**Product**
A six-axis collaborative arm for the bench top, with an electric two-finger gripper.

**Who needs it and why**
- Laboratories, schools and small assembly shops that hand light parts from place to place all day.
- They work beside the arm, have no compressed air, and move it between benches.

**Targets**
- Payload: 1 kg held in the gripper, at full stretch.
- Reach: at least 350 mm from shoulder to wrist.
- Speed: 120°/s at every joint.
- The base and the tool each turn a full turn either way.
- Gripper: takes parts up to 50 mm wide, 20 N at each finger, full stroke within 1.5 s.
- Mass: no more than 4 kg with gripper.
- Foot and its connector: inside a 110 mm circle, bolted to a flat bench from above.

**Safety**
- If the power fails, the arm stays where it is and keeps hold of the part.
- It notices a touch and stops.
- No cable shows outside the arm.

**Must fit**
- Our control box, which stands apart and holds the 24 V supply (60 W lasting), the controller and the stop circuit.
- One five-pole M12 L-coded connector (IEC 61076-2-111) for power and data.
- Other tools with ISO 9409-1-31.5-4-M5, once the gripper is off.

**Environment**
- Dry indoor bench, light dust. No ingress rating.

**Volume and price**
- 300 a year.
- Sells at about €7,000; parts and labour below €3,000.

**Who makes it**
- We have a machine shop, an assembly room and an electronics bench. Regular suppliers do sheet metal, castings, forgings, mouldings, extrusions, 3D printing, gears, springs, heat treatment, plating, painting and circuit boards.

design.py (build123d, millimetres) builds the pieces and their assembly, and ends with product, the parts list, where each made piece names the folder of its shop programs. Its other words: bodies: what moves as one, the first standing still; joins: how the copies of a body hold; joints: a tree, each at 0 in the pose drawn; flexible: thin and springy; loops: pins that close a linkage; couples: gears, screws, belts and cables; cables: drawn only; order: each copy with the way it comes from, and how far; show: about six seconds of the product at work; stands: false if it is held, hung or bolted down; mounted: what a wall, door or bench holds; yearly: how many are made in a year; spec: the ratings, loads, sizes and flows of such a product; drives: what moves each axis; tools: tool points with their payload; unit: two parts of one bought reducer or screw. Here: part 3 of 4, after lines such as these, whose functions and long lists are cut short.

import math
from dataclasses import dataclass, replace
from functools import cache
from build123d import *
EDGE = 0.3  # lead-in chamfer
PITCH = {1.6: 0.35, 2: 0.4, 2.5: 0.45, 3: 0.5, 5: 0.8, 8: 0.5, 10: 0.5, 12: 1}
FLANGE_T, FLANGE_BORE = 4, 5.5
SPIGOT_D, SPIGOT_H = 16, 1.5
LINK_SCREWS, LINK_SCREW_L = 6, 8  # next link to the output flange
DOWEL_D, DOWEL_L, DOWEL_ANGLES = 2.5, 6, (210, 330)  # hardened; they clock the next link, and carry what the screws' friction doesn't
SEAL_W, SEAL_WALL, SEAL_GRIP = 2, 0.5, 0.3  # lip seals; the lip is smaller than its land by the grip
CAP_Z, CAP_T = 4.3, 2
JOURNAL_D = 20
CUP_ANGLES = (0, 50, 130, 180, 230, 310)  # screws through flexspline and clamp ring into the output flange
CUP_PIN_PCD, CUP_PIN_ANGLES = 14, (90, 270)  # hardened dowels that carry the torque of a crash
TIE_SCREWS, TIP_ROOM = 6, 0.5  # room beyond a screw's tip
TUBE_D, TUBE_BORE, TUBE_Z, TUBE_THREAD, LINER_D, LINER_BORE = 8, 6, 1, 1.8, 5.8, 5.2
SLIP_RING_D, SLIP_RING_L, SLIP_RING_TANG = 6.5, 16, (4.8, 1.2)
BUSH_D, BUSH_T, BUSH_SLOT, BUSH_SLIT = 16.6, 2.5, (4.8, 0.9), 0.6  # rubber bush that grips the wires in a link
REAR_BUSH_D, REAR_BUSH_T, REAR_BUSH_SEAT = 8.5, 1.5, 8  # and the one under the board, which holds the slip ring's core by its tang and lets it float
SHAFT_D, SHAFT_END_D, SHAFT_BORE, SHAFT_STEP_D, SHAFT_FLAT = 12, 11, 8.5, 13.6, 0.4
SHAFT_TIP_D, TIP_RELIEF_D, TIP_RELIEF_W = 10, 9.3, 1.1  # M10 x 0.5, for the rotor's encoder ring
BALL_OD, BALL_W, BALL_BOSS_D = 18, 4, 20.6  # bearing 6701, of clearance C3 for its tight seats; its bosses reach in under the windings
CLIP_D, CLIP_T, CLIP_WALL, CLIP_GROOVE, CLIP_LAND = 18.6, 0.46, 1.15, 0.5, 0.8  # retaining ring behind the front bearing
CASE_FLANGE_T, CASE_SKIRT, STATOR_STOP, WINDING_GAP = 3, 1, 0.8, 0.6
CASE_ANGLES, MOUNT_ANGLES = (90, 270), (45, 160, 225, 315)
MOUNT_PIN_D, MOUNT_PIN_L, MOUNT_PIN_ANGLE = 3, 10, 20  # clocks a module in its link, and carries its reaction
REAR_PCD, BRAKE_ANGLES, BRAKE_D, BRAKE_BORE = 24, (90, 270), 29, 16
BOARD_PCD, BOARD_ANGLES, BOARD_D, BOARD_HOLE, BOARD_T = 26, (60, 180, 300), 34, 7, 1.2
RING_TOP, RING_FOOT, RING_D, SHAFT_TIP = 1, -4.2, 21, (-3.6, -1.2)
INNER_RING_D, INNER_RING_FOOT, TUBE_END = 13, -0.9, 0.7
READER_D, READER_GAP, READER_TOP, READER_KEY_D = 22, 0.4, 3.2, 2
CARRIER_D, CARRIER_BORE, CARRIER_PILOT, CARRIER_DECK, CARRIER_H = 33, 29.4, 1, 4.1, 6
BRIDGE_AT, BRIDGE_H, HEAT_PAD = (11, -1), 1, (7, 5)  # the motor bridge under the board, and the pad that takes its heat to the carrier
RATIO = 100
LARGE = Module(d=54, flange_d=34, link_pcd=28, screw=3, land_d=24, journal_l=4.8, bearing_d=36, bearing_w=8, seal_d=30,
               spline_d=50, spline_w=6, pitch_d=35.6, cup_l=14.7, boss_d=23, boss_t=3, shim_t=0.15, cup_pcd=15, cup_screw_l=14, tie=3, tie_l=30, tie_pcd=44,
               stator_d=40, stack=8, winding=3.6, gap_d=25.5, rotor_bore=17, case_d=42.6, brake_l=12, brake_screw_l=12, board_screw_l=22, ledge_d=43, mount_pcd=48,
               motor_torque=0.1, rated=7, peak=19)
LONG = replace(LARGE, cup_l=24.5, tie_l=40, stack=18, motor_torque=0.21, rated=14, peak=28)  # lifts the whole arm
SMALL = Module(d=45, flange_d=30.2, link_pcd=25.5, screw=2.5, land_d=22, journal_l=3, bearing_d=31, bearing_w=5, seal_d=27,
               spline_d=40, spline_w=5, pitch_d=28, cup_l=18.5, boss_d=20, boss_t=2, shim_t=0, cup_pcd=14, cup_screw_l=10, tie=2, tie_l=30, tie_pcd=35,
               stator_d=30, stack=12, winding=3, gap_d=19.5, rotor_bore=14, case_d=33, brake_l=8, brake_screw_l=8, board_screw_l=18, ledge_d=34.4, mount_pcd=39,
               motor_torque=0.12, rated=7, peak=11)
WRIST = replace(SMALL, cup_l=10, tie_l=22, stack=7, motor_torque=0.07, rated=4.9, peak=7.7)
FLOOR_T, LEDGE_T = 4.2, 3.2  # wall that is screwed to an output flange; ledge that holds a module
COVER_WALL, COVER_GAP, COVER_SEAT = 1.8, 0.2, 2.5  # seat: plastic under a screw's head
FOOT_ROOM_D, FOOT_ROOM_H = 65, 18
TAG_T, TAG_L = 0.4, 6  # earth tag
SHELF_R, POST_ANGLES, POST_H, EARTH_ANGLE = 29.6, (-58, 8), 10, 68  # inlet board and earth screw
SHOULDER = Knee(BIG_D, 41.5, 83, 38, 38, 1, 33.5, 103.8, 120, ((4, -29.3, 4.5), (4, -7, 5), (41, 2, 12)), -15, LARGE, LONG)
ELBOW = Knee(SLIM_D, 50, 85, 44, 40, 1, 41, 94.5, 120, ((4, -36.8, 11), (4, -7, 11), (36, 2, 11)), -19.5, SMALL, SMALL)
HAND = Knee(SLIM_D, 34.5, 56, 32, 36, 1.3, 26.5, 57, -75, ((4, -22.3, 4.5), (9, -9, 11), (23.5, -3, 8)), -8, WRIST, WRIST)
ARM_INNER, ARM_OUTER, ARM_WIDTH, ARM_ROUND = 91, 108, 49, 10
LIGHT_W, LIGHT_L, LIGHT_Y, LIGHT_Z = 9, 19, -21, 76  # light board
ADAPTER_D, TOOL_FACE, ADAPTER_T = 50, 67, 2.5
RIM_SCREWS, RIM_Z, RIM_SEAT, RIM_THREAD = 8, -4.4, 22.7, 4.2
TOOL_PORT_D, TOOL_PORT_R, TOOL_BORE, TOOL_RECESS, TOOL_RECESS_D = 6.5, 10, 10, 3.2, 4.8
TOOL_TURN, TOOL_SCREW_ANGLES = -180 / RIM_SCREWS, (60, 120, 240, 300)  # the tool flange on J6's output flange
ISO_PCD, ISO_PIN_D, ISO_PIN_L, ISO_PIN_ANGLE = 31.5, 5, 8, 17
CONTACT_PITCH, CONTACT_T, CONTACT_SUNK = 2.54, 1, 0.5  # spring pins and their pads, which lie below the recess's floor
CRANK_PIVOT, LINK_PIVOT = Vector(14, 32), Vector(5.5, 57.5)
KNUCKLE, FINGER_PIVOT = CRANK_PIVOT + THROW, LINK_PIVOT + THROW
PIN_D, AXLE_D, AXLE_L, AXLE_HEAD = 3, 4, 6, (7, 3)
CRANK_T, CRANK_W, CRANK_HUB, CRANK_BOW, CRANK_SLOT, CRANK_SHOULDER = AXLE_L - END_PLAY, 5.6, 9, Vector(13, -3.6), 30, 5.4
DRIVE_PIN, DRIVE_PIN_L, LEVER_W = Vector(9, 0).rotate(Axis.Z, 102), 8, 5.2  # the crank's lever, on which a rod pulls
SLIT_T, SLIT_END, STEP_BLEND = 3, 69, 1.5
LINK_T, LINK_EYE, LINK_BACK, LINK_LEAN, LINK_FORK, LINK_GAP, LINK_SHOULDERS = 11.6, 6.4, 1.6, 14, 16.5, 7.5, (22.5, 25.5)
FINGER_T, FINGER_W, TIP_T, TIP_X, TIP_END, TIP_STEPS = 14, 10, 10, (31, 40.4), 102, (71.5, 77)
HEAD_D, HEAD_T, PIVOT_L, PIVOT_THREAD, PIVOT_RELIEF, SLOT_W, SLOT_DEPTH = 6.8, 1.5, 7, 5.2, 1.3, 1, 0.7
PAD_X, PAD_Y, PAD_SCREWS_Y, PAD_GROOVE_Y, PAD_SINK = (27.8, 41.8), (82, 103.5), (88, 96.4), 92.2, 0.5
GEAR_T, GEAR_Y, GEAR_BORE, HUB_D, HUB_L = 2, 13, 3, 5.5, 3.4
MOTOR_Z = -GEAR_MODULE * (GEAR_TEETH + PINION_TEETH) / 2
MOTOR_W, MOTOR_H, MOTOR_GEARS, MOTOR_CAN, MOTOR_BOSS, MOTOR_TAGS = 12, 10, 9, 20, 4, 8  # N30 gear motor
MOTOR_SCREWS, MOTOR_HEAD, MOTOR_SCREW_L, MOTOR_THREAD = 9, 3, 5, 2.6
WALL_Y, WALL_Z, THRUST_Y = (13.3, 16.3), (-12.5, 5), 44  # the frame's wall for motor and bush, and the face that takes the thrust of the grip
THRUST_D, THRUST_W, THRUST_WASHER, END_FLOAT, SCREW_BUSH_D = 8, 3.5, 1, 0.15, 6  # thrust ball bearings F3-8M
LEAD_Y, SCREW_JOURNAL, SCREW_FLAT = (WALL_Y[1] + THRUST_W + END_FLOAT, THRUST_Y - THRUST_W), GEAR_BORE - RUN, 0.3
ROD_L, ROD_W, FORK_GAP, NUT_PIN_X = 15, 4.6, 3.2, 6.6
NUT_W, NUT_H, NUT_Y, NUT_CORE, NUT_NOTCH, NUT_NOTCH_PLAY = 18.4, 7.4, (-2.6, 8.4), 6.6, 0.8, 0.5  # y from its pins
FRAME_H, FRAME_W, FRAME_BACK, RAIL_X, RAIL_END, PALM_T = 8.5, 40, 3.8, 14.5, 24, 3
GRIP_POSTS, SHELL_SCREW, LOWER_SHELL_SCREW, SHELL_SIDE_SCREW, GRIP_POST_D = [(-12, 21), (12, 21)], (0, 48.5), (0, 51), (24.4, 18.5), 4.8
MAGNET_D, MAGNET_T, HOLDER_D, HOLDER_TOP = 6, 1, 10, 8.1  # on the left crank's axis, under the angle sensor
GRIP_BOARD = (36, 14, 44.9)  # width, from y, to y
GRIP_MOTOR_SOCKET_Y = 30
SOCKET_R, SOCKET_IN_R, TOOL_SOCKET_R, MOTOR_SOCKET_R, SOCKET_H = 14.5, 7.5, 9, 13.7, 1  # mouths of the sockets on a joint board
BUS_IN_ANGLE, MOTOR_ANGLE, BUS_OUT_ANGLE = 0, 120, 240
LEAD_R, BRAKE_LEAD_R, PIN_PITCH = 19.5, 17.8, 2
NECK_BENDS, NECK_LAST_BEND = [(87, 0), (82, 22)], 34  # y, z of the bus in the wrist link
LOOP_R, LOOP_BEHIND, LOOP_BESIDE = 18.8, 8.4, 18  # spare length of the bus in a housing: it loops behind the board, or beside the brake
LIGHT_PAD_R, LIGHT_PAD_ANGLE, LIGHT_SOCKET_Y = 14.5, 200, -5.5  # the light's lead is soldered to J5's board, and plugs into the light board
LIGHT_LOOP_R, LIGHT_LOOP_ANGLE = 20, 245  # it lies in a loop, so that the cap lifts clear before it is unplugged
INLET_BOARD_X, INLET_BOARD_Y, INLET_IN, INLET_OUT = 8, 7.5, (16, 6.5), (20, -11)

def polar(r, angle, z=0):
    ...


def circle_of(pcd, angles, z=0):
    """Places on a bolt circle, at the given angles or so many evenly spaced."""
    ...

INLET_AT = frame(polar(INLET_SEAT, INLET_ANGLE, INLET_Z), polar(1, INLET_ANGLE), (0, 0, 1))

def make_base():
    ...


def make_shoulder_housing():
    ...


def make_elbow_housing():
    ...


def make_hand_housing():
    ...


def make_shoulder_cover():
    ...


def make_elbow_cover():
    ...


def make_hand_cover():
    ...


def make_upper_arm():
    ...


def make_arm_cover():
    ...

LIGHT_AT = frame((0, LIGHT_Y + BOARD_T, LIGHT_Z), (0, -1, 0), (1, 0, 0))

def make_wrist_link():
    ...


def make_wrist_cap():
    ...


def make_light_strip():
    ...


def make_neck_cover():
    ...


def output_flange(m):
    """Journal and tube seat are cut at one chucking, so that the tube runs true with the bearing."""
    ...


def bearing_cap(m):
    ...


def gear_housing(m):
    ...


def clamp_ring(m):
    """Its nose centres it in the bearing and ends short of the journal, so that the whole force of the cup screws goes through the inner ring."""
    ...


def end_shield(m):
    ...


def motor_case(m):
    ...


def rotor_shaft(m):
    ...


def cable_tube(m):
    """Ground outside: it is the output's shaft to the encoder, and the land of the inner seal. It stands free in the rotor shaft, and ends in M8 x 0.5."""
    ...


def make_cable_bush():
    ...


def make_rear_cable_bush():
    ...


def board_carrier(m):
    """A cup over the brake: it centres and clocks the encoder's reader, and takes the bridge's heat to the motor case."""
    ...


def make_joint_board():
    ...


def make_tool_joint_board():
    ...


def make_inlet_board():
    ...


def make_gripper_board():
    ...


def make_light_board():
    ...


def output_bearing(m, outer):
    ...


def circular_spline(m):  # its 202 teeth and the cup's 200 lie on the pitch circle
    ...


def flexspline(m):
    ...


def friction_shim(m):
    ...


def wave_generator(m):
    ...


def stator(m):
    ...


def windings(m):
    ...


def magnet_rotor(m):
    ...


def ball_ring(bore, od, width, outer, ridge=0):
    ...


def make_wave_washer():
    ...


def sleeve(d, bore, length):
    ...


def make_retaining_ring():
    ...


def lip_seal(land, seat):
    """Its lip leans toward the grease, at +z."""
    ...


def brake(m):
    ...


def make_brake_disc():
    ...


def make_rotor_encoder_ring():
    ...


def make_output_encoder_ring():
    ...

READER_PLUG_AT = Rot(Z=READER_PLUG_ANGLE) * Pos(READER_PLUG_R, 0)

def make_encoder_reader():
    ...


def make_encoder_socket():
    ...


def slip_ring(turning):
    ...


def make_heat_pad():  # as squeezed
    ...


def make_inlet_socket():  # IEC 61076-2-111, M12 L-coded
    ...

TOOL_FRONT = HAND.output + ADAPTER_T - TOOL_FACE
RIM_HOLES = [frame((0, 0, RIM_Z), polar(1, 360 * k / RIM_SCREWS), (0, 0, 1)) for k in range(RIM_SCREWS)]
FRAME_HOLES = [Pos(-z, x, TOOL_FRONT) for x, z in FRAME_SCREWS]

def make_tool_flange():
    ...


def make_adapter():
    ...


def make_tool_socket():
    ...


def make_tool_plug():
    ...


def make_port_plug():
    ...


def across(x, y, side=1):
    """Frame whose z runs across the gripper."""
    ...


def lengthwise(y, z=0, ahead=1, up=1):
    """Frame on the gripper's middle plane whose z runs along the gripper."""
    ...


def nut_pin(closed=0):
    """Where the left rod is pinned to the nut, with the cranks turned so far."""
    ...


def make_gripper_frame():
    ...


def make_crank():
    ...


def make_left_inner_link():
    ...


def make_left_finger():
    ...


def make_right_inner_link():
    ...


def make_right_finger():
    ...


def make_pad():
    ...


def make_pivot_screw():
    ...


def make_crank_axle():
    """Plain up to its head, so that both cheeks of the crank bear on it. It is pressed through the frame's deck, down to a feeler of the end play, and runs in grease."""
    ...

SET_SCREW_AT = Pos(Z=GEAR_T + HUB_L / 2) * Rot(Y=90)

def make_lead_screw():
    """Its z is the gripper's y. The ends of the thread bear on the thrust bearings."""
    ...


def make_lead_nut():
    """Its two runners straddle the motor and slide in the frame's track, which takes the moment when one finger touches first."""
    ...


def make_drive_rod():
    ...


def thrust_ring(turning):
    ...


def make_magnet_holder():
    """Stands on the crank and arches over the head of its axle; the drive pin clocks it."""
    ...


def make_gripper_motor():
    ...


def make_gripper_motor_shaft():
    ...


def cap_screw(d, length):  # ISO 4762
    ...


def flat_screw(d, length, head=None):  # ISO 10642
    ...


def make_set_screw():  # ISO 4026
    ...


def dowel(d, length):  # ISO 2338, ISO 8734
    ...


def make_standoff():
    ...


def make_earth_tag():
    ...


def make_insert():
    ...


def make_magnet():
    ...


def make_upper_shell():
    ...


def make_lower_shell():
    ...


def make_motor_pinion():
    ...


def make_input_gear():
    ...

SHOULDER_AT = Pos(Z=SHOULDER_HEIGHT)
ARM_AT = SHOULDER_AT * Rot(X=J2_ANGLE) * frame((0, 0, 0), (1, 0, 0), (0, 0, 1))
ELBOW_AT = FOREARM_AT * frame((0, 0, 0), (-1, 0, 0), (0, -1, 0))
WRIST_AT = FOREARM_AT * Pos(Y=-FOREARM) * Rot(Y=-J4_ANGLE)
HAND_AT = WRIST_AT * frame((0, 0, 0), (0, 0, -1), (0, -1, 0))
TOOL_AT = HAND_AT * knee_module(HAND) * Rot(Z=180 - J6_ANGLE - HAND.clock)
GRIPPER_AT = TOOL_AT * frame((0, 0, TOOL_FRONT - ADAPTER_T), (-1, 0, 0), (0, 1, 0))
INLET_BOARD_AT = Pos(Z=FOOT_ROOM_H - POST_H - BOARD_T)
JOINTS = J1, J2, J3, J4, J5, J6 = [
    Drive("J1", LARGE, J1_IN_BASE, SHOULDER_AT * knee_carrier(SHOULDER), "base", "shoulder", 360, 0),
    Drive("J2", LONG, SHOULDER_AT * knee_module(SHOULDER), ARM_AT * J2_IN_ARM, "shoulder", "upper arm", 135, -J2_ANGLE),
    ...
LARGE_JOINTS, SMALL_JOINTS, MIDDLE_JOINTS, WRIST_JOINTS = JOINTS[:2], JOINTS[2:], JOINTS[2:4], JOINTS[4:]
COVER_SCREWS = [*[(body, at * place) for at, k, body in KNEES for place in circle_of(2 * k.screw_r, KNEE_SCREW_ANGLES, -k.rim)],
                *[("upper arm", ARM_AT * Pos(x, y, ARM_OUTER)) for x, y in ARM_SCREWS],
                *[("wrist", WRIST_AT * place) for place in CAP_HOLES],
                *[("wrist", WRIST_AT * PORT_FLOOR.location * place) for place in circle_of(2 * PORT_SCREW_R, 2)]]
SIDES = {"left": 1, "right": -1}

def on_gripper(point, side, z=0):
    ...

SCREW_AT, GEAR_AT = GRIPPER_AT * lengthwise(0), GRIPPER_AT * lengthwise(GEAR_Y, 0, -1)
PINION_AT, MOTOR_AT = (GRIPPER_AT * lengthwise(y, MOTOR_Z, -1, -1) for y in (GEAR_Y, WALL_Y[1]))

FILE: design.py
THRUST_BEARINGS = [GRIPPER_AT * lengthwise(WALL_Y[1]), GRIPPER_AT * lengthwise(THRUST_Y, 0, -1)]
SET_SCREWS = [at * SET_SCREW_AT * Pos(Z=flat + 2) for at, flat in ((GEAR_AT, GEAR_BORE / 2 - SCREW_FLAT), (PINION_AT, 1))]
NUT_PIN, LEVER_PIN = nut_pin(), CRANK_PIVOT + DRIVE_PIN
ROD_LEAN = math.degrees(math.asin((LEVER_PIN.X - NUT_PIN.X) / ROD_L))

if __name__ == "__main__":
    output_ring, wave_washer, retaining_ring, heat_pad = make_output_encoder_ring(), make_wave_washer(), make_retaining_ring(), make_heat_pad()
    brake_disc, rotor_ring, reader, joint_board = make_brake_disc(), make_rotor_encoder_ring(), make_encoder_reader(), make_joint_board()
    crank, pad, pivot_screw, crank_axle, set_screw, standoff, insert = make_crank(), make_pad(), make_pivot_screw(), make_crank_axle(), make_set_screw(), make_standoff(), make_insert()
    sized = cache(lambda piece, *sizes: piece(*sizes))
    assembly = Compound(children=[
        Location() * make_base(),  # Base-1
        SHOULDER_AT * make_shoulder_housing(),  # Shoulder housing-1
        SHOULDER_AT * make_shoulder_cover(),  # Shoulder cover-1
        ARM_AT * make_upper_arm(),  # Upper arm-1
        ARM_AT * Pos(Z=ARM_OUTER) * make_arm_cover(),  # Arm cover-1
        ELBOW_AT * make_elbow_housing(),  # Elbow housing-1
        ELBOW_AT * make_elbow_cover(),  # Elbow cover-1
        WRIST_AT * make_wrist_link(),  # Wrist link-1
        WRIST_AT * make_wrist_cap(),  # Wrist cap-1
        WRIST_AT * make_neck_cover(),  # Neck cover-1
        WRIST_AT * make_light_strip(),  # Light strip-1
        WRIST_AT * LIGHT_AT * make_light_board(),  # Light board-1
        HAND_AT * make_hand_housing(),  # Hand housing-1
        HAND_AT * make_hand_cover(),  # Hand cover-1
        *[place * Pos(Z=COVER_SEAT) * sized(cap_screw, 2, 6) for _, place in COVER_SCREWS],  # Cover screw

        INLET_AT * make_inlet_socket(),  # Inlet socket-1
        INLET_BOARD_AT * make_inlet_board(),  # Inlet board-1
        *[place * Rot(X=180) * standoff for place in circle_of(2 * SHELF_R, POST_ANGLES, FOOT_ROOM_H)],  # Standoff
        *[INLET_BOARD_AT * place * Rot(X=180) * sized(cap_screw, 2, 4) for place in circle_of(2 * SHELF_R, POST_ANGLES)],  # Inlet board screw
        Pos(polar(SHELF_R, EARTH_ANGLE, FOOT_ROOM_H)) * Rot(Z=EARTH_ANGLE) * make_earth_tag(),  # Earth tag-1
        Pos(polar(SHELF_R, EARTH_ANGLE, FOOT_ROOM_H - TAG_T)) * Rot(X=180) * sized(cap_screw, 2, 4),  # Earth screw-1

        *[j.out * sized(output_flange, LARGE) for j in LARGE_JOINTS],  # Large output flange
        *[j.out * sized(output_flange, SMALL) for j in SMALL_JOINTS],  # Output flange
        *[j.out * place * sized(dowel, DOWEL_D, DOWEL_L) for j in JOINTS for place in circle_of(j.m.link_pcd, DOWEL_ANGLES, FLANGE_T - DOWEL_L - 0.5)],  # Link dowel
        *[j.at * Pos(polar(j.m.mount_pcd / 2, MOUNT_PIN_ANGLE, j.m.shield_z)) * sized(dowel, MOUNT_PIN_D, MOUNT_PIN_L) for j in JOINTS],  # Mount pin
        *[j.lay_out * Pos(Z=-SPIGOT_H - BUSH_T) * sized(make_cable_bush) for j in JOINTS[:-1]],  # Cable bush
        *[j.out * place * Rot(X=180) * sized(cap_screw, j.m.screw, LINK_SCREW_L) for j in LARGE_JOINTS for place in circle_of(j.m.link_pcd, LINK_SCREWS, -FLOOR_T)],  # Large link screw
        *[j.out * place * Rot(X=180) * sized(cap_screw, j.m.screw, LINK_SCREW_L) for j in SMALL_JOINTS[:-1] for place in circle_of(j.m.link_pcd, LINK_SCREWS, -FLOOR_T)],  # Link screw
        *[j.at * place * sized(cap_screw, 2.5, 10) for j in JOINTS for place in circle_of(j.m.mount_pcd, MOUNT_ANGLES, j.m.ledge_z + LEDGE_T)],  # Mount screw
        *[j.at * place * sized(flat_screw, 2, 6) for j in JOINTS for place in circle_of(j.m.mount_pcd, CASE_ANGLES, j.m.ledge_z)],  # Case screw
        *[j.at * Pos(Z=z) * sized(ball_ring, SHAFT_D, BALL_OD, BALL_W, True, BALL_W / 4) for j in JOINTS for z in (j.m.front_ball_z, j.m.rear_ball_z)],  # Rotor bearing outer ring
        *[j.at * Pos(Z=z) * sized(ball_ring, SHAFT_D, BALL_OD, BALL_W, False, BALL_W / 4) for j in JOINTS for z in (j.m.front_ball_z, j.m.rear_ball_z)],  # Rotor bearing inner ring
        *[j.at * Pos(Z=j.m.clip_z) * retaining_ring for j in JOINTS],  # Retaining ring
        *[j.at * Pos(Z=j.m.rear_ball_z + BALL_W) * wave_washer for j in JOINTS],  # Wave washer
        *[j.at * Pos(Z=j.m.nose_z) * Rot(X=180) * sized(lip_seal, TUBE_D, SHAFT_END_D) for j in JOINTS],  # Tube seal
        *[j.at * Pos(Z=j.m.carrier_z) * rotor_ring for j in JOINTS],  # Rotor encoder ring
        *[j.out * Pos(Z=j.m.carrier_z) * output_ring for j in JOINTS],  # Output encoder ring
        *[j.at * Pos(Z=j.m.carrier_z) * reader for j in JOINTS],  # Encoder reader
        *[j.at * Pos(Z=j.m.board_z) * READER_PLUG_AT * sized(make_encoder_socket) for j in JOINTS],  # Encoder socket
        *[j.lay_in * Pos(Z=j.m.carrier_z + READER_TOP) * sized(make_rear_cable_bush) for j in JOINTS],  # Rear cable bush
        *[j.lay_in * Pos(Z=j.m.carrier_z) * sized(slip_ring, False) for j in JOINTS],  # Slip ring core
        *[j.out * Pos(Z=j.m.carrier_z) * sized(slip_ring, True) for j in JOINTS],  # Slip ring body
        *[j.at * Rot(Z=MOTOR_ANGLE) * Pos(*BRIDGE_AT, j.m.carrier_z + CARRIER_DECK) * heat_pad for j in JOINTS],  # Heat pad
        *[j.at * Pos(Z=j.m.board_z) * joint_board for j in JOINTS[:-1]],  # Joint board
        J6.at * Pos(Z=J6.m.board_z) * make_tool_joint_board(),  # Tool joint board-1

        *[j.at * Pos(Z=CAP_Z) * sized(lip_seal, LARGE.land_d, LARGE.seal_d) for j in LARGE_JOINTS],  # Output seal
        *[j.at * Pos(Z=j.m.rear_z) * sized(brake, LARGE) for j in LARGE_JOINTS],  # Brake
        *[j.at * Pos(Z=j.m.rear_z) * brake_disc for j in LARGE_JOINTS],  # Brake disc
        *[j.at * place * sized(cap_screw, 2, j.m.brake_screw_l) for j in LARGE_JOINTS for place in circle_of(REAR_PCD, BRAKE_ANGLES, j.m.rear_z + j.m.brake_seat)],  # Brake screw
        *[j.at * Pos(Z=j.m.carrier_z) * sized(board_carrier, LARGE) for j in LARGE_JOINTS],  # Board carrier
        *[j.at * place * sized(cap_screw, 2, j.m.board_screw_l) for j in LARGE_JOINTS for place in circle_of(BOARD_PCD, BOARD_ANGLES, j.m.board_z + BOARD_T)],  # Board screw
        *[j.at * sized(bearing_cap, LARGE) for j in LARGE_JOINTS],  # Large bearing cap
        *[j.out * sized(clamp_ring, LARGE) for j in LARGE_JOINTS],  # Large clamp ring
        *[j.out * sized(friction_shim, LARGE) for j in LARGE_JOINTS],  # Friction shim
        *[j.at * Pos(Z=j.m.shield_z - LARGE.shield_z) * sized(end_shield, LARGE) for j in LARGE_JOINTS],  # Large end shield
        *[j.at * sized(output_bearing, LARGE, True) for j in LARGE_JOINTS],  # Large output bearing outer ring
        *[j.out * sized(output_bearing, LARGE, False) for j in LARGE_JOINTS],  # Large output bearing inner ring
        *[j.out * place * sized(cap_screw, j.m.screw, j.m.cup_screw_l) for j in LARGE_JOINTS for place in circle_of(j.m.cup_pcd, CUP_ANGLES, j.m.boss_z)],  # Large cup screw
        *[j.out * place * Rot(X=180) * sized(dowel, j.m.screw, j.m.cup_screw_l) for j in LARGE_JOINTS for place in circle_of(CUP_PIN_PCD, CUP_PIN_ANGLES, j.m.boss_z)],  # Large cup pin
        J1.at * gear_housing(LARGE),  # Large gear housing-1
        J1.at * circular_spline(LARGE),  # Large circular spline-1
        J1.out * flexspline(LARGE),  # Large flexspline-1
        J1.at * wave_generator(LARGE),  # Large wave generator-1
        *[J1.at * place * Rot(X=180) * sized(cap_screw, LARGE.tie, LARGE.tie_l) for place in circle_of(LARGE.tie_pcd, TIE_SCREWS, CAP_Z)],  # Large tie screw
        J1.at * motor_case(LARGE),  # Large motor case-1
        J1.at * stator(LARGE),  # Large stator-1
        J1.at * windings(LARGE),  # Large windings-1
        J1.at * magnet_rotor(LARGE),  # Large magnet rotor-1
        J1.at * rotor_shaft(LARGE),  # Large rotor shaft-1
        J1.out * cable_tube(LARGE),  # Large cable tube-1
        J1.out * Pos(Z=TUBE_Z) * sleeve(LINER_D, LINER_BORE, LARGE.liner_l),  # Large cable liner-1

        J2.at * gear_housing(LONG),  # Long gear housing-1
        J2.at * circular_spline(LONG),  # Long circular spline-1
        J2.out * flexspline(LONG),  # Long flexspline-1
        J2.at * wave_generator(LONG),  # Long wave generator-1
        *[J2.at * place * Rot(X=180) * sized(cap_screw, LONG.tie, LONG.tie_l) for place in circle_of(LONG.tie_pcd, TIE_SCREWS, CAP_Z)],  # Long tie screw
        J2.at * motor_case(LONG),  # Long motor case-1
        J2.at * stator(LONG),  # Long stator-1
        J2.at * windings(LONG),  # Long windings-1
        J2.at * magnet_rotor(LONG),  # Long magnet rotor-1
        J2.at * rotor_shaft(LONG),  # Long rotor shaft-1
        J2.out * cable_tube(LONG),  # Long cable tube-1
        J2.out * Pos(Z=TUBE_Z) * sleeve(LINER_D, LINER_BORE, LONG.liner_l),  # Long cable liner-1

        *[j.at * Pos(Z=CAP_Z) * sized(lip_seal, SMALL.land_d, SMALL.seal_d) for j in SMALL_JOINTS],  # Small output seal
        *[j.at * Pos(Z=j.m.rear_z) * sized(brake, SMALL) for j in SMALL_JOINTS],  # Small brake
        *[j.at * Pos(Z=j.m.rear_z) * sized(make_brake_disc) for j in SMALL_JOINTS],  # Small brake disc
        *[j.at * place * sized(cap_screw, 2, j.m.brake_screw_l) for j in SMALL_JOINTS for place in circle_of(REAR_PCD, BRAKE_ANGLES, j.m.rear_z + j.m.brake_seat)],  # Small brake screw
        *[j.at * Pos(Z=j.m.carrier_z) * sized(board_carrier, SMALL) for j in SMALL_JOINTS],  # Small board carrier
        *[j.at * place * sized(cap_screw, 2, j.m.board_screw_l) for j in SMALL_JOINTS for place in circle_of(BOARD_PCD, BOARD_ANGLES, j.m.board_z + BOARD_T)],  # Small board screw
        *[j.at * sized(bearing_cap, SMALL) for j in SMALL_JOINTS],  # Small bearing cap
        *[j.out * sized(clamp_ring, SMALL) for j in SMALL_JOINTS],  # Small clamp ring
        *[j.at * Pos(Z=j.m.shield_z - SMALL.shield_z) * sized(end_shield, SMALL) for j in SMALL_JOINTS],  # Small end shield
        *[j.at * sized(output_bearing, SMALL, True) for j in SMALL_JOINTS],  # Small output bearing outer ring
        *[j.out * sized(output_bearing, SMALL, False) for j in SMALL_JOINTS],  # Small output bearing inner ring
        *[j.out * place * sized(cap_screw, j.m.screw, j.m.cup_screw_l) for j in SMALL_JOINTS for place in circle_of(j.m.cup_pcd, CUP_ANGLES, j.m.boss_z)],  # Small cup screw
        *[j.out * place * Rot(X=180) * sized(dowel, j.m.screw, j.m.cup_screw_l) for j in SMALL_JOINTS for place in circle_of(CUP_PIN_PCD, CUP_PIN_ANGLES, j.m.boss_z)],  # Small cup pin
        *[j.at * sized(gear_housing, SMALL) for j in MIDDLE_JOINTS],  # Small gear housing
        *[j.at * sized(circular_spline, SMALL) for j in MIDDLE_JOINTS],  # Small circular spline
        *[j.out * sized(flexspline, SMALL) for j in MIDDLE_JOINTS],  # Small flexspline
        *[j.at * sized(wave_generator, SMALL) for j in MIDDLE_JOINTS],  # Small wave generator
        *[j.at * place * Rot(X=180) * sized(cap_screw, j.m.tie, j.m.tie_l) for j in MIDDLE_JOINTS for place in circle_of(j.m.tie_pcd, TIE_SCREWS, CAP_Z)],  # Small tie screw
        *[j.at * sized(motor_case, SMALL) for j in MIDDLE_JOINTS],  # Small motor case
        *[j.at * sized(stator, SMALL) for j in MIDDLE_JOINTS],  # Small stator
        *[j.at * sized(windings, SMALL) for j in MIDDLE_JOINTS],  # Small windings
        *[j.at * sized(magnet_rotor, SMALL) for j in MIDDLE_JOINTS],  # Small magnet rotor
        *[j.at * sized(rotor_shaft, SMALL) for j in MIDDLE_JOINTS],  # Small rotor shaft
        *[j.out * sized(cable_tube, SMALL) for j in MIDDLE_JOINTS],  # Small cable tube
        *[j.out * Pos(Z=TUBE_Z) * sized(sleeve, LINER_D, LINER_BORE, SMALL.liner_l) for j in MIDDLE_JOINTS],  # Small cable liner

        *[j.at * sized(gear_housing, WRIST) for j in WRIST_JOINTS],  # Wrist gear housing
        *[j.at * sized(circular_spline, WRIST) for j in WRIST_JOINTS],  # Wrist circular spline
        *[j.out * sized(flexspline, WRIST) for j in WRIST_JOINTS],  # Wrist flexspline
        *[j.at * sized(wave_generator, WRIST) for j in WRIST_JOINTS],  # Wrist wave generator
        *[j.at * place * Rot(X=180) * sized(cap_screw, j.m.tie, j.m.tie_l) for j in WRIST_JOINTS for place in circle_of(j.m.tie_pcd, TIE_SCREWS, CAP_Z)],  # Wrist tie screw
        *[j.at * sized(motor_case, WRIST) for j in WRIST_JOINTS],  # Wrist motor case
        *[j.at * sized(stator, WRIST) for j in WRIST_JOINTS],  # Wrist stator
        *[j.at * sized(windings, WRIST) for j in WRIST_JOINTS],  # Wrist windings
        *[j.at * sized(magnet_rotor, WRIST) for j in WRIST_JOINTS],  # Wrist magnet rotor
        *[j.at * sized(rotor_shaft, WRIST) for j in WRIST_JOINTS],  # Wrist rotor shaft
        *[j.out * sized(cable_tube, WRIST) for j in WRIST_JOINTS],  # Wrist cable tube
        *[j.out * Pos(Z=TUBE_Z) * sized(sleeve, LINER_D, LINER_BORE, WRIST.liner_l) for j in WRIST_JOINTS],  # Wrist cable liner

        TOOL_AT * make_tool_flange(),  # Tool flange-1
        *[J6.out * place * Rot(X=180) * sized(cap_screw, 2.5, LINK_SCREW_L) for place in circle_of(WRIST.link_pcd, TOOL_SCREW_ANGLES, TOOL_FRONT + TOOL_RECESS)],  # Tool flange screw
        TOOL_AT * make_tool_socket(),  # Tool socket-1
        TOOL_AT * Pos(Z=TOOL_FRONT) * make_tool_plug(),  # Tool plug-1
        TOOL_AT * Pos(polar(ISO_PCD / 2, ISO_PIN_ANGLE, TOOL_FRONT - ADAPTER_T)) * dowel(ISO_PIN_D, ISO_PIN_L),  # Tool pin-1
        TOOL_AT * make_adapter(),  # Adapter-1
        *[TOOL_AT * place * Pos(Z=RIM_SEAT) * sized(cap_screw, 2, 6) for place in RIM_HOLES],  # Rim screw
        TOOL_AT * Pos(-TOOL_PORT_R, 0, TOOL_FRONT) * make_port_plug(),  # Port plug-1
        *[TOOL_AT * place * sized(flat_screw, 2.5, 6) for place in FRAME_HOLES],  # Frame screw

        GRIPPER_AT * make_gripper_frame(),  # Gripper frame-1
        GRIPPER_AT * make_upper_shell(),  # Upper shell-1
        GRIPPER_AT * Rot(Y=180) * make_lower_shell(),  # Lower shell-1
        *[GRIPPER_AT * Rot(Y=turn) * Pos(*at, FRAME_H + COVER_SEAT) * sized(cap_screw, 2, 6) for turn, at in ((0, SHELL_SCREW), (180, LOWER_SHELL_SCREW))],  # Shell screw
        *[on_gripper(Vector(SHELL_SIDE_SCREW), side) * insert for side in SIDES.values()],  # Shell insert
        *[on_gripper(Vector(SHELL_SIDE_SCREW), side, COVER_SEAT) * sized(cap_screw, 2, 6) for side in SIDES.values()],  # Shell side screw
        GRIPPER_AT * Pos(Z=FRAME_H) * make_gripper_board(),  # Gripper board-1
        *[GRIPPER_AT * Pos(x, y, FRAME_H + BOARD_T) * sized(cap_screw, 2, 5) for x, y in GRIP_POSTS],  # Gripper board screw
        MOTOR_AT * make_gripper_motor(),  # Gripper motor-1
        MOTOR_AT * make_gripper_motor_shaft(),  # Gripper motor shaft-1
        *[MOTOR_AT * Pos(0, side * MOTOR_SCREWS / 2, WALL_Y[1] - WALL_Y[0]) * sized(flat_screw, 1.6, MOTOR_SCREW_L, MOTOR_HEAD) for side in SIDES.values()],  # Motor screw
        PINION_AT * make_motor_pinion(),  # Motor pinion-1
        GEAR_AT * make_input_gear(),  # Input gear-1
        *[place * set_screw for place in SET_SCREWS],  # Set screw
        SCREW_AT * make_lead_screw(),  # Lead screw-1
        SCREW_AT * Pos(Z=WALL_Y[0]) * sleeve(SCREW_BUSH_D, GEAR_BORE, WALL_Y[1] - WALL_Y[0]),  # Lead screw bush-1
        *[place * sized(thrust_ring, False) for place in THRUST_BEARINGS],  # Thrust bearing seat ring
        *[place * sized(thrust_ring, True) for place in THRUST_BEARINGS],  # Thrust bearing shaft ring
        GRIPPER_AT * Pos(Y=NUT_PIN.Y) * make_lead_nut(),  # Lead nut-1
        *[on_gripper(NUT_PIN, side) * Rot(Z=90 - side * ROD_LEAN) * sized(make_drive_rod) for side in SIDES.values()],  # Drive rod
        on_gripper(CRANK_PIVOT, 1) * make_magnet_holder(),  # Magnet holder-1
        on_gripper(CRANK_PIVOT, 1, HOLDER_TOP - MAGNET_T) * make_magnet(),  # Sensor magnet-1
        *[on_gripper(CRANK_PIVOT, side) * Rot(Y=90 - 90 * side) * crank for side in SIDES.values()],  # Crank
        *[on_gripper(at, side, z) * sized(dowel, DOWEL_D, DRIVE_PIN_L) for at, z in ((LEVER_PIN, 0.1 - CRANK_T / 2), (NUT_PIN, -NUT_H / 2)) for side in SIDES.values()],  # Drive pin
        *[on_gripper(CRANK_PIVOT, side, -AXLE_L / 2) * crank_axle for side in SIDES.values()],  # Crank axle
        on_gripper(LINK_PIVOT, 1) * Rot(Z=LINK_LEAN) * make_left_inner_link(),  # Left inner link-1
        on_gripper(LINK_PIVOT, -1) * Rot(Z=-LINK_LEAN) * make_right_inner_link(),  # Right inner link-1
        *[on_gripper(LINK_PIVOT, side, -6) * sized(dowel, PIN_D, 12) for side in SIDES.values()],  # Link pin
        GRIPPER_AT * make_left_finger(),  # Left finger-1
        GRIPPER_AT * make_right_finger(),  # Right finger-1
        *[on_gripper(at, side, FINGER_T / 2 - HEAD_T) * Rot(Z=35) * pivot_screw for side in SIDES.values() for at in (KNUCKLE, FINGER_PIVOT)],  # Pivot screw
        *[GRIPPER_AT * Rot(Y=turn) * pad for turn in (0, 180)],  # Pad
        *[GRIPPER_AT * across(side * (PAD_X[0] + PAD_SINK), y, -side) * sized(flat_screw, 2, 12) for side in SIDES.values() for y in PAD_SCREWS_Y],  # Pad screw
    ])


# ---------------------------------------------------------------- copies, joins and order of one module
def copies(piece, count, first=1):
    return [f"{piece}-{first + k}" for k in range(count)]


EACH = {"Link dowel": len(DOWEL_ANGLES), "link screw": LINK_SCREWS, "Mount screw": len(MOUNT_ANGLES), "Case screw": len(CASE_ANGLES), "Rotor bearing outer ring": 2,
        "Rotor bearing inner ring": 2, "brake screw": len(BRAKE_ANGLES), "board screw": len(BOARD_ANGLES), "tie screw": TIE_SCREWS, "cup screw": len(CUP_ANGLES), "cup pin": len(CUP_PIN_ANGLES)}
FITTED = {  # where a piece's sizes go, unless all six joints have the same
    **{piece: {f"Large {piece}": LARGE_JOINTS, f"Small {piece}": SMALL_JOINTS}
       for piece in ("bearing cap", "clamp ring", "end shield", "output bearing outer ring", "output bearing inner ring", "cup screw", "cup pin")},
    **{piece: {piece.capitalize(): LARGE_JOINTS, f"Small {piece}": SMALL_JOINTS} for piece in ("output seal", "brake", "brake disc", "brake screw", "board carrier", "board screw")},
    **{piece: {f"Large {piece}": [J1], f"Long {piece}": [J2], f"Small {piece}": MIDDLE_JOINTS, f"Wrist {piece}": WRIST_JOINTS}
       for piece in ("gear housing", "circular spline", "flexspline", "wave generator", "tie screw", "motor case", "stator", "windings", "magnet rotor", "rotor shaft", "cable tube", "cable liner")},
    "output flange": {"Large output flange": LARGE_JOINTS, "Output flange": SMALL_JOINTS},
    "link screw": {"Large link screw": LARGE_JOINTS, "Link screw": SMALL_JOINTS[:-1]},
    "joint board": {"Joint board": JOINTS[:-1], "Tool joint board": [J6]},
    **{piece: {piece: among} for piece, among in (("Cable bush", JOINTS[:-1]), ("Friction shim", LARGE_JOINTS))}}


def of(j, *pieces):
    """A joint's copies of these pieces; names in small letters come in sizes."""
    return [copy for piece in pieces for name, among in FITTED.get(piece, {piece: JOINTS}).items() if j in among
            for copy in copies(name, EACH.get(piece, 1), among.index(j) * EACH.get(piece, 1) + 1)]


def way(at, *direction):
    return list((at * Pos(*direction)).position - at.position)


def put(names, at=None, direction=(0, 0, 1), travel=30):
    step = {"put": [names] if isinstance(names, str) else names}
    return step | {"from": way(at, *direction), "travel": travel} if at is not None else step


def group(name, steps, *place):
    return [{"group": name, "steps": steps}, put("@" + name, *place)]


BACK, FRONT = (0, 0, 1), (0, 0, -1)


def module_joins(j):
    pairs = {"press": [("Link dowel", "output flange"), ("cup pin", "output flange"), ("output bearing inner ring", "output flange"), ("cable tube", "output flange"),
                       ("Mount pin", "end shield"), ("Rotor bearing inner ring", "rotor shaft"), ("output seal", "bearing cap"), ("Tube seal", "wave generator"),
                       ("Rear cable bush", "board carrier"), ("Slip ring core", "Rear cable bush")],
             "glue": [("stator", "motor case"), ("magnet rotor", "rotor shaft"), ("wave generator", "rotor shaft"), ("Encoder reader", "board carrier"),
                      ("Heat pad", "board carrier"), ("Slip ring body", "cable tube")],
             "solder": [("Encoder socket", "joint board")],
             "snap": [("Retaining ring", "end shield")]}
    return [*[[copy, *of(j, holder), how] for how, held in pairs.items() for piece, holder in held for copy in of(j, piece)],
            [of(j, "Rotor bearing outer ring")[0], *of(j, "end shield"), "press"], *[[bush, LINKS[j.moves][0], "press"] for bush in of(j, "Cable bush")]]

def module_order(j):
    def step(*pieces, side=BACK, travel=80):
        return put(of(j, *pieces), j.at, side, travel)

    front_ball, rear_ball = map(list, zip(of(j, "Rotor bearing outer ring"), of(j, "Rotor bearing inner ring")))
    output = [put(of(j, "output flange")), step("Link dowel", side=FRONT), step("cup pin")]
    shield = [put(of(j, "end shield")), put(front_ball, j.at), step("Retaining ring")]
    rotor = [put(of(j, "rotor shaft")), step("magnet rotor"), put(rear_ball, j.at), *group(j.name + " shield", shield, j.at, FRONT),
             step("wave generator", side=FRONT), step("Tube seal", side=FRONT)]
    motor = [put(of(j, "motor case")), step("Wave washer", side=FRONT), step("stator", "windings", side=FRONT)]
    carrier = [put(of(j, "board carrier")), step("Encoder reader", side=FRONT), step("Heat pad")]
    board = [put(of(j, "joint board")), step("Encoder socket", side=FRONT)]
    steps = [put(of(j, "gear housing")), step("output bearing outer ring", "output bearing inner ring", side=FRONT), step("bearing cap", side=FRONT), step("output seal", side=FRONT),
             *group(j.name + " output", output, j.at, FRONT), step("clamp ring"), *[step("Friction shim")] * (j in LARGE_JOINTS),
             step("flexspline"), step("cup screw"), step("cable tube"), step("circular spline"),
             *group(j.rotor, rotor, j.at, BACK, 70), step("tie screw", side=FRONT), step("Mount pin"), *group(j.name + " stator", motor, j.at, BACK, 60), step("Case screw"),
             step("brake", "brake disc"), step("brake screw"), step("Rotor encoder ring"), step("Output encoder ring"), step("cable liner", travel=100),
             step("Slip ring body", "Slip ring core"), *group(j.name + " carrier", carrier, j.at), step("Rear cable bush"), *group(j.name + " board", board, j.at), step("board screw")]
    return [*group(j.name + " module", steps, j.at, FRONT, 80), step("Mount screw", travel=60)]


def link_order(j, link):
    return [put(link, j.at, FRONT, 20), put(of(j, "link screw"), j.at, FRONT, 25), put(of(j, "Cable bush"), j.at, FRONT, 25)]


def cover_screws(body):
    return [(f"Cover screw-{k + 1}", place) for k, (on, place) in enumerate(COVER_SCREWS) if on == body]


def finger_order(k, name, side):
    return [put(f"Crank axle-{k}", GRIPPER_AT), put(f"{name.title()} inner link-1", GRIPPER_AT, (side, 0, 0)), put(f"Link pin-{k}", GRIPPER_AT),
            *group(name + " finger", [put(f"{name.title()} finger-1"), put(f"Pad-{k}", GRIPPER_AT, (0, 1, 0)), put(copies("Pad screw", 2, 2 * k - 1), GRIPPER_AT, (-side, 0, 0), 15)],
                   GRIPPER_AT, (0, 1, 0), 45),
            put(copies("Pivot screw", 2, 2 * k - 1), GRIPPER_AT)]


def gripper_order():
    ahead, behind = (GRIPPER_AT, (0, 1, 0)), (GRIPPER_AT, (0, -1, 0))
    drive = [put("Lead nut-1"), *[step for k, side in enumerate(SIDES.values(), 1) for step in (
                 put(f"Drive rod-{k}", GRIPPER_AT, (side, 0, 0)), put(f"Drive pin-{k + 2}", GRIPPER_AT), put(f"Crank-{k}", GRIPPER_AT, (side, 0, 0)), put(f"Drive pin-{k}", GRIPPER_AT))],
             put("Lead screw-1", *behind, 40), *[put([f"Thrust bearing {ring} ring-{k}" for ring in ("seat", "shaft")], *end) for k, end in enumerate((behind, ahead), 1)]]
    return [put("Gripper frame-1"), put(["Gripper motor-1", "Gripper motor shaft-1"], GRIPPER_AT, FRONT), put(copies("Motor screw", 2), *behind),
            *group("gripper drive", drive, GRIPPER_AT), put("Lead screw bush-1", *behind), put("Motor pinion-1", *behind), put("Input gear-1", *behind),
            *[put(name, place) for name, place in zip(copies("Set screw", 2), SET_SCREWS)],
            *[step for k, (name, side) in enumerate(SIDES.items(), 1) for step in finger_order(k, name, side)],
            put("Magnet holder-1", GRIPPER_AT), put("Sensor magnet-1", GRIPPER_AT), put("Gripper board-1", GRIPPER_AT), put(copies("Gripper board screw", 2), GRIPPER_AT),
            *group("adapter", [put("Adapter-1"), put("Port plug-1", TOOL_AT, FRONT), put("Tool pin-1", TOOL_AT), put("Tool plug-1", TOOL_AT)], TOOL_AT), put(copies("Frame screw", 4), TOOL_AT),
            *group("lower shell", [put("Lower shell-1"), put(copies("Shell insert", 2), GRIPPER_AT)], GRIPPER_AT, FRONT), put("Shell screw-2", GRIPPER_AT, FRONT),
            put("Upper shell-1", GRIPPER_AT), put(["Shell screw-1", *copies("Shell side screw", 2)], GRIPPER_AT)]


# ---------------------------------------------------------------- wiring
BUS = [(1.3, "red plastic", -1.75), (1.3, "black plastic", -0.4), (1, "yellow plastic", 0.8), (1, "white plastic", 1.85)]  # 24 V, 0 V (AWG 20), CAN (AWG 24): PTFE wires, which no joint twists
TOOL_LEAD = [(0.7, finish, 0.75 * (k - 1.5)) for k, (_, finish, _) in enumerate(BUS)]
INLET_LEAD = [(1, f"{colour} plastic", 1.05 * (k - 2.5)) for k, colour in enumerate(("red", "red", "black", "black", "yellow", "white"))]  # AWG 24, two wires a pole
PHASES = [(1.3, f"{colour} plastic", k * PIN_PITCH) for k, colour in enumerate(("blue", "green", "white"), -1)]
BRAKE_LEAD = [(0.8, "orange plastic", 0)]
TWIN = [(0.7, "red plastic", -0.4), (0.7, "black plastic", 0.4)]


def spots(body, at, *points):
    return [(body, (at * Pos(Vector(point))).position) for point in points]


def wires(route, cores, beside, twisted=None):
    """Wires that lie side by side along a route of corners, bent to three diameters and more. twisted: how they lie in the second body, and at the end."""
    legs = [(b[1] - a[1]).normalized() for a, b in zip(route, route[1:])]
    beside = Vector(beside)
    stations = [(*route[0], legs[0], beside)]
    for (body, corner), before, after in zip(route[1:], legs, legs[1:]):
        turn = before.get_angle(after)
        flat = twisted and (body != route[0][0] or after is legs[-1])
        if flat:
            beside = Vector(twisted)
        if turn < 1:
            stations.append((body, corner, after, beside))
            continue
        pivot = before.cross(after).normalized()
        radius = max(3.1 * d + abs(offset) * beside.cross(pivot).length for d, _, offset in cores)
        reach = radius * math.tan(math.radians(turn / 2))
        if (corner - before * reach - stations[-1][1]).dot(before) > 0.3:
            stations.append((body, corner - before * reach, before, beside))
        beside = beside if flat else beside.rotate(Axis((0, 0, 0), pivot), turn)
        stations.append((body, corner + after * reach, after, beside))
    if (route[-1][1] - stations[-1][1]).dot(legs[-1]) > 0.3:
        stations.append((*route[-1], legs[-1], beside))
    return [{"d": d, "finish": finish, "through": [[body, list(at + side * offset), list(heading)] for body, at, heading, side in stations]} for d, finish, offset in cores]


def socket_z(j):
    return j.m.board_z + BOARD_T + SOCKET_H


def bus_in(j):
    return spots(j.on, j.at, polar(SOCKET_R, BUS_IN_ANGLE, socket_z(j)))


def bus(j, onward, cores=BUS, mouth=SOCKET_IN_R):
    """From a joint's board to its slip ring, and from there through the cable tube and on."""
    tang = j.m.carrier_z + READER_TOP + REAR_BUSH_T
    return [*wires(spots(j.on, j.lay_in, (0, mouth, socket_z(j)), (0, 0, socket_z(j)), (0, 0, tang)), cores, way(j.lay_in, 1, 0, 0)),
            *wires(spots(j.moves, j.out, (0, 0, j.m.tube_end - SLIP_RING_L), (0, 0, 0)) + onward, cores, way(j.lay_out, 1, 0, 0))]


def loop_behind(j, at, k):
    """Up a housing's neck, across the back of the board, and round into its socket."""
    behind = socket_z(j) + LOOP_BEHIND
    return [*spots(j.on, at, (0, 0, 6 - k.rim), (k.output - behind, 0, -12)), *spots(j.on, j.at, (0, 0, behind), (LOOP_R, 0, behind), (LOOP_R, 0, socket_z(j))), *bus_in(j)]


def loop_beside(j, k):
    """From a housing's neck along the module, round it, and back into the socket."""
    turn = socket_z(j) - LOOP_BESIDE
    return [*spots(j.on, j.at, polar(LOOP_R, -k.clock, k.output), *[polar(LEAD_R, -k.clock * share, turn) for share in (1, 0.5, 0)], (LOOP_R, 0, socket_z(j))), *bus_in(j)]


def light_lead():
    top, low = socket_z(J5) - SOCKET_H / 2, LIGHT_Z + LIGHT_SOCKET_Y - HAND.face
    loop = [polar(LIGHT_LOOP_R, angle, z) for angle, z in ((LIGHT_PAD_ANGLE, top), (LIGHT_LOOP_ANGLE, top), (LIGHT_LOOP_ANGLE, low))]
    plug = spots("wrist", WRIST_AT * LIGHT_AT, *[(x, LIGHT_SOCKET_Y, -0.8) for x in (LIGHT_W, 2)])
    return wires(spots("wrist", J5.at, polar(LIGHT_PAD_R, LIGHT_PAD_ANGLE, top), *loop) + plug, TWIN, way(J5.at, *polar(1, LIGHT_PAD_ANGLE + 90)))


def motor_leads(j):
    """To the motor's plug: 24 V, the three phases, the brake's switch, and one pin empty."""
    m, at, top = j.m, j.at * Rot(Z=MOTOR_ANGLE), socket_z(j)
    pins, coil = [PIN_PITCH * (k - 2.5) for k in range(6)], m.carrier_z - 3
    routes = [(PHASES, [(m.lead_r, 0, m.wall_z - WINDING_GAP), (LEAD_R, 0, m.rear_z + 1.5), (LEAD_R, pins[2], top), (MOTOR_SOCKET_R, pins[2], top)]),
              *[(BRAKE_LEAD, [(BRAKE_D / 2 - EDGE, side * pins[4], coil), (BRAKE_LEAD_R, side * pins[4], coil), (BRAKE_LEAD_R, pin, top), (MOTOR_SOCKET_R, pin, top)])
                for side, pin in ((-1, pins[0]), (1, pins[4]))]]
    return [wire for cores, route in routes for wire in wires(spots(j.on, at, *route), cores, way(at, 0, 1, 0))]


def gripper_motor_leads():
    """From the motor's tags back under the frame, and up behind the crank to the board."""
    tags, under, top = WALL_Y[1] + MOTOR_GEARS + MOTOR_CAN + 1.2, MOTOR_Z - 3.6, FRAME_H + BOARD_T + SOCKET_H
    edge, mouth = -GRIP_BOARD[0] / 2 - 2.2, 1 - GRIP_BOARD[0] / 2
    return [wire for (d, finish, o), x in zip(TWIN, (-MOTOR_TAGS / 2, MOTOR_TAGS / 2)) for wire in wires(spots(
        "tool", GRIPPER_AT, (x, tags - o, MOTOR_Z), (x, tags - o, under), (o - 10, tags - o, under), (o - 10, RAIL_END - 1 - o, under + 2), (edge + o, RAIL_END - 1 - o, under + 3),
        (edge + o, RAIL_END - 1 - o, top), (edge + o, GRIP_MOTOR_SOCKET_Y - o, top), (mouth, GRIP_MOTOR_SOCKET_Y - o, top)), [(d, finish, 0)], (0, 0, 1))]


def harness():
    deck, grip = BOARD_T + SOCKET_H, FRAME_H + BOARD_T + SOCKET_H
    inlet, neck = spots("base", INLET_AT, (0, 0, -11)), [*NECK_BENDS, (NECK_LAST_BEND, HAND.face + socket_z(J5))]
    return [
        *wires(inlet + spots("base", INLET_BOARD_AT, (INLET_IN[0], INLET_IN[0], deck), (*INLET_IN, deck)), INLET_LEAD, way(INLET_AT, 0, 1, 0)),
        *wires(spots("base", INLET_AT, (2.5, 0, -11), (2.5, 0, -17)) + [("base", polar(SHELF_R - TAG_L, EARTH_ANGLE, FOOT_ROOM_H - 1))], [(1.3, "green plastic", 0)], (0, 0, 1)),
        *wires(spots("base", INLET_BOARD_AT, (*INLET_OUT, deck), (24.5, INLET_OUT[1], deck)) + spots("base", J1.at, (24.5, 0, socket_z(J1))) + bus_in(J1), BUS, (0, 1, 0), (0, 1, 0)),
        *bus(J1, loop_behind(J2, SHOULDER_AT, SHOULDER)),
        *bus(J2, spots("upper arm", ARM_AT, (0, 0, ELBOW.face + socket_z(J3))) + bus_in(J3)),
        *bus(J3, loop_behind(J4, ELBOW_AT, ELBOW)),
        *bus(J4, spots("wrist", WRIST_AT, *[(0, *corner) for corner in neck]) + bus_in(J5)),
        *bus(J5, loop_beside(J6, HAND)),
        *bus(J6, [], TOOL_LEAD, TOOL_SOCKET_R),
        *wires(spots("tool", GRIPPER_AT, (0, CONTACT_T - ADAPTER_T, 0), (0, 1.5, 0), (0, 3, 7.5), (0, 9, grip), (0, GRIP_BOARD[1] + 1, grip)), TOOL_LEAD, way(GRIPPER_AT, 1, 0, 0)),
        *[wire for j in JOINTS for wire in motor_leads(j)],
        *light_lead(),
        *gripper_motor_leads()]


# ---------------------------------------------------------------- the product
WHITE, NAVY, AL, AL_HARD = "white paint", "#24386b paint", "aluminium 6061-T6", "aluminium 7075-T6"


def made(material, finish, *names, **more):
    return {name: {"folder": name.lower().replace(" ", "_"), "material": material, "finish": finish, **more} for name in names}


def unit(name, parts):
    return {piece: {"bought": name, "material": material, "finish": finish, "grams": grams, **(more[0] if more else {})} for piece, (material, finish, grams, *more) in parts.items()}


def thread(d, start, end, male=False, pitch=None):
    return {"male": male, "d": d, "pitch": pitch or PITCH[d], "from": list(start), "to": list(end)}


def hard_pin(piece, d, length, grams):
    return unit(f"hardened dowel pin {d} m6 x {length}, steel, ISO 8734", {piece: ("hardened steel", "bright steel", grams)})


def pivot_threads(side):
    return [thread(2.5, (side * at.X, at.Y, -SLIT_T / 2), (side * at.X, at.Y, -FINGER_T / 2)) for at in (KNUCKLE, FINGER_PIVOT)]


def bearing_pieces(size, m, outer, inner, pin):
    return {
        **unit(f"crossed roller bearing {JOURNAL_D} x {m.bearing_d} x {m.bearing_w}", {
            f"{size} output bearing outer ring": ("bearing steel", "bright steel", outer), f"{size} output bearing inner ring": ("bearing steel", "bright steel", inner)}),
        f"{size} cup screw": {"bought": f"ISO4762 M{m.screw}x{m.cup_screw_l}"},
        **hard_pin(f"{size} cup pin", m.screw, m.cup_screw_l, pin),
        **made("alloy steel 42CrMo4", "steel", f"{size} clamp ring"),
        **made(AL_HARD, "aluminium", f"{size} bearing cap", f"{size} end shield")}


def gear_pieces(size, m, kind, spline, cup, cam):
    return {
        **unit(f"strain wave reducer, hollow {kind}, {RATIO} to 1", {  # bores and output holes are made to the maker's drawing
            f"{size} circular spline": ("cast iron", "grey steel", spline), f"{size} flexspline": ("alloy steel", "bright steel", cup),
            f"{size} wave generator": ("bearing steel", "bright steel", cam)}),
        f"{size} tie screw": {"bought": f"ISO4762 M{m.tie}x{m.tie_l}"},
        **made(AL_HARD, "aluminium", f"{size} gear housing")}


def motor_pieces(size, m, stack, coils, rotor):
    return {
        **unit(f"frameless torque motor {m.stator_d} x {m.stack}, bore {m.rotor_bore}, 24 V, 2500 rpm, {m.motor_torque} N m", {
            f"{size} stator": ("laminated silicon steel", "steel", stack), f"{size} windings": ("copper, potted", "copper", coils),
            f"{size} magnet rotor": ("steel ring with neodymium magnets", "nickel", rotor)}),
        **made(AL, "black anodised aluminium", f"{size} motor case"),
        **made("alloy steel 42CrMo4", "steel", f"{size} rotor shaft",
               threads=[thread(SHAFT_TIP_D, (0, 0, m.carrier_z + SHAFT_TIP[0] + TIP_RELIEF_W), (0, 0, m.carrier_z + SHAFT_TIP[1]), True)]),
        **made("stainless steel 304", "stainless steel", f"{size} cable tube", threads=[thread(TUBE_D, (0, 0, m.tube_end - TUBE_THREAD), (0, 0, m.tube_end), True)])}


def brake_pieces(name, m, torque, watts, grams):
    return {
        **unit(f"spring-applied brake {torque} N m, 24 V {watts} W, bore {SHAFT_END_D}, {BRAKE_D} x {m.brake_l}", {
            name: ("steel", "blackened steel", grams), f"{name} disc": ("steel with friction lining", "steel", 3.5)}),
        f"{name} screw": {"bought": f"ISO4762 M2x{m.brake_screw_l}"}}


def hinge(name, on, moves, at, **more):
    return {"name": name, "type": "hinge", "on": on, "moves": moves, "at": list(at.position), "axis": way(at, 0, 0, 1), **more}


FIXED = ("bearing cap", "output seal", "gear housing", "end shield", "motor case", "output bearing outer ring", "circular spline", "stator", "windings", "tie screw",
         "Mount screw", "Mount pin", "Case screw", "Rotor bearing outer ring", "Retaining ring", "Wave washer", "brake", "brake screw",
         "board carrier", "Encoder reader", "Encoder socket", "Heat pad", "Rear cable bush", "Slip ring core", "joint board", "board screw")
OUTPUT = ("output flange", "Link dowel", "link screw", "output bearing inner ring", "clamp ring", "Friction shim", "flexspline", "cup screw", "cup pin",
          "cable tube", "cable liner", "Cable bush", "Slip ring body", "Output encoder ring")
ROTOR = ("rotor shaft", "magnet rotor", "wave generator", "Rotor bearing inner ring", "Tube seal", "brake disc", "Rotor encoder ring")
LINKS = {
    "base": ["Base-1"],
    "shoulder": ["Shoulder housing-1", "Shoulder cover-1"],
    "upper arm": ["Upper arm-1", "Arm cover-1"],
    "forearm": ["Elbow housing-1", "Elbow cover-1"],
    "wrist": ["Wrist link-1", "Wrist cap-1", "Neck cover-1", "Light strip-1", "Light board-1"],
    "hand": ["Hand housing-1", "Hand cover-1"],
    "tool": ["Tool flange-1", *copies("Tool flange screw", len(TOOL_SCREW_ANGLES)), "Tool socket-1", "Tool plug-1", "Tool pin-1", "Adapter-1", *copies("Rim screw", RIM_SCREWS),
             "Port plug-1", *copies("Frame screw", 4), "Gripper frame-1", "Upper shell-1", "Lower shell-1", "Gripper board-1", "Gripper motor-1", "Lead screw bush-1",
             *[name for piece in ("Shell screw", "Shell insert", "Shell side screw", "Gripper board screw", "Motor screw", "Thrust bearing seat ring", "Crank axle") for name in copies(piece, 2)]]}
GRIP_POINT = list((GRIPPER_AT * Pos(Y=sum(PAD_Y) / 2)).position)

product = {
    "name": "Six-axis desktop cobot with two-finger gripper",
    "yearly": 300,
    "pieces": {
        **made(AL, WHITE, "Base", "Shoulder housing", "Upper arm", "Elbow housing", "Hand housing", "Adapter"),
        **made("aluminium A356", WHITE, "Wrist link"),
        **made("PA12", NAVY, "Shoulder cover", "Arm cover", "Elbow cover", "Neck cover", "Hand cover", "Upper shell", "Lower shell"),
        **made("PA12", WHITE, "Wrist cap"),
        **made(AL, "black anodised aluminium", "Board carrier", "Small board carrier"),
        **made("resin", "#8c8c8c plastic", "Light strip"),
        **made("FR4", "green plastic", "Joint board", "Tool joint board", "Inlet board", "Light board", "Gripper board"),
        **made(AL_HARD, "dark grey anodised aluminium", "Large output flange", "Output flange"),
        **made(AL_HARD, "aluminium", "Tool flange"),
        **bearing_pieces("Large", LARGE, 23.6, 16.4, 0.8),  # with the grams of each part
        **bearing_pieces("Small", SMALL, 8, 8, 0.4),
        **gear_pieces("Large", LARGE, "short cup component set 14", 45, 14, 27),
        **gear_pieces("Long", LONG, "high-torque cup component set 14", 45, 18, 27),
        **gear_pieces("Small", SMALL, "cup component set 11", 24, 9, 15),
        **gear_pieces("Wrist", WRIST, "short cup component set 11", 24, 7, 15),
        **motor_pieces("Large", LARGE, 29.5, 30, 17),
        **motor_pieces("Long", LONG, 84, 30, 35),
        **motor_pieces("Small", SMALL, 35.5, 9, 11.3),
        **motor_pieces("Wrist", WRIST, 19, 9, 7),
        **brake_pieces("Brake", LARGE, 0.18, 4, 36),
        **brake_pieces("Small brake", SMALL, 0.1, 3, 22),
        **unit("sealed ball bearing 6701 C3, 12 x 18 x 4", {"Rotor bearing outer ring": ("bearing steel", "bright steel", 2.2), "Rotor bearing inner ring": ("bearing steel", "bright steel", 0.9)}),
        **unit("wave spring washer 17.5 x 15 x 0.2, free height 1.8, 20 N", {"Wave washer": ("spring steel", "bright steel", 0.1, {"flexible": True})}),
        **unit(f"spiral retaining ring, light, for bore {BALL_OD}, {CLIP_T} thick", {"Retaining ring": ("spring steel", "bright steel", 0.2, {"flexible": True})}),
        **unit(f"absolute inductive dual encoder {READER_D} x {TUBE_D}, threaded hubs, 17 bits a ring, SPI, 3.3 V", {
            "Rotor encoder ring": ("etched scale on an aluminium hub", "aluminium", 1.2, {"threads": [thread(SHAFT_TIP_D, *[(0, 0, z) for z in SHAFT_TIP])]}),
            "Output encoder ring": ("etched scale on an aluminium hub", "aluminium", 0.4, {"threads": [thread(TUBE_D, (0, 0, INNER_RING_FOOT), (0, 0, TUBE_END))]}),
            "Encoder reader": ("potted circuit board", "black plastic", 1.3)}),
        **unit("socket strip 2 x 4, pitch 1, 2 high, surface mount", {"Encoder socket": ("LCP with tinned bronze contacts", "black plastic", 0.05)}),
        **unit(f"capsule slip ring {SLIP_RING_D} x {SLIP_RING_L}, 16 rings of 1 A", {
            "Slip ring body": ("stainless steel", "stainless steel", 1.8), "Slip ring core": ("gold rings on a plastic core", "black plastic", 0.4)}),
        **unit(f"rotary shaft lip seal {LARGE.land_d} x {LARGE.seal_d} x {SEAL_W}", {"Output seal": ("rubber NBR", "black rubber", 0.5)}),
        **unit(f"rotary shaft lip seal {SMALL.land_d} x {SMALL.seal_d} x {SEAL_W}", {"Small output seal": ("rubber NBR", "black rubber", 0.4)}),
        **unit(f"rotary shaft lip seal {TUBE_D} x {SHAFT_END_D} x {SEAL_W}", {"Tube seal": ("rubber FKM", "black rubber", 0.1)}),
        **unit(f"diamond-coated friction shim {LARGE.boss_d} x {LARGE.shim_t}, for cup 14", {"Friction shim": ("spring steel", "nickel", 0.3)}),
        **unit("thermal gap pad 7 x 5 x 1.2, 6 W/mK, self-adhesive", {"Heat pad": ("silicone", "grey rubber", 0.1)}),
        **{f"{size} cable liner": {"bought": f"PTFE sleeve {LINER_D} x {LINER_BORE}, cut to {length:.1f}", "material": "PTFE", "finish": "white plastic", "grams": grams}
           for size, length, grams in (("Large", LARGE.liner_l, 0.6), ("Long", LONG.liner_l, 0.8), ("Small", SMALL.liner_l, 0.6), ("Wrist", WRIST.liner_l, 0.4))},
        **unit("target for a spring-pin connector, round 16, keyed, 4 gold pads, 2 A", {"Tool socket": ("PBT", "black plastic", 0.4)}),
        **unit("spring-pin connector, round 10, keyed, 4 pins, 2 A, with lead", {"Tool plug": ("PBT", "black plastic", 0.5)}),
        **unit("circular connector M12 L, 5 pins, panel, 63 V, 16 A", {"Inlet socket": ("brass, nickel plated", "nickel", 11, {"threads": [thread(12, (0, 0, 0), (0, 0, -7), True)]})}),
        **unit("solder tag M2", {"Earth tag": ("brass", "tin", 0.1)}),
        **unit("male-female hexagon standoff M2 x 10 + 3, 4 across flats, brass", {
            "Standoff": ("brass", "brass", 1.1, {"threads": [thread(2, (0, 0, 0), (0, 0, -3), True), thread(2, (0, 0, POST_H), (0, 0, POST_H - 5))]})}),
        **unit("blanking plug 6.5", {"Port plug": ("rubber", "black rubber", 0.1)}),
        **made(AL, "clear anodised aluminium", "Gripper frame"),
        **made(AL_HARD, "aluminium", "Left inner link", "Right inner link"),
        **made(AL, "aluminium", "Left finger", threads=pivot_threads(1)),
        **made(AL, "aluminium", "Right finger", threads=pivot_threads(-1)),
        **made(AL_HARD, "#3a352b anodised aluminium", "Crank"),
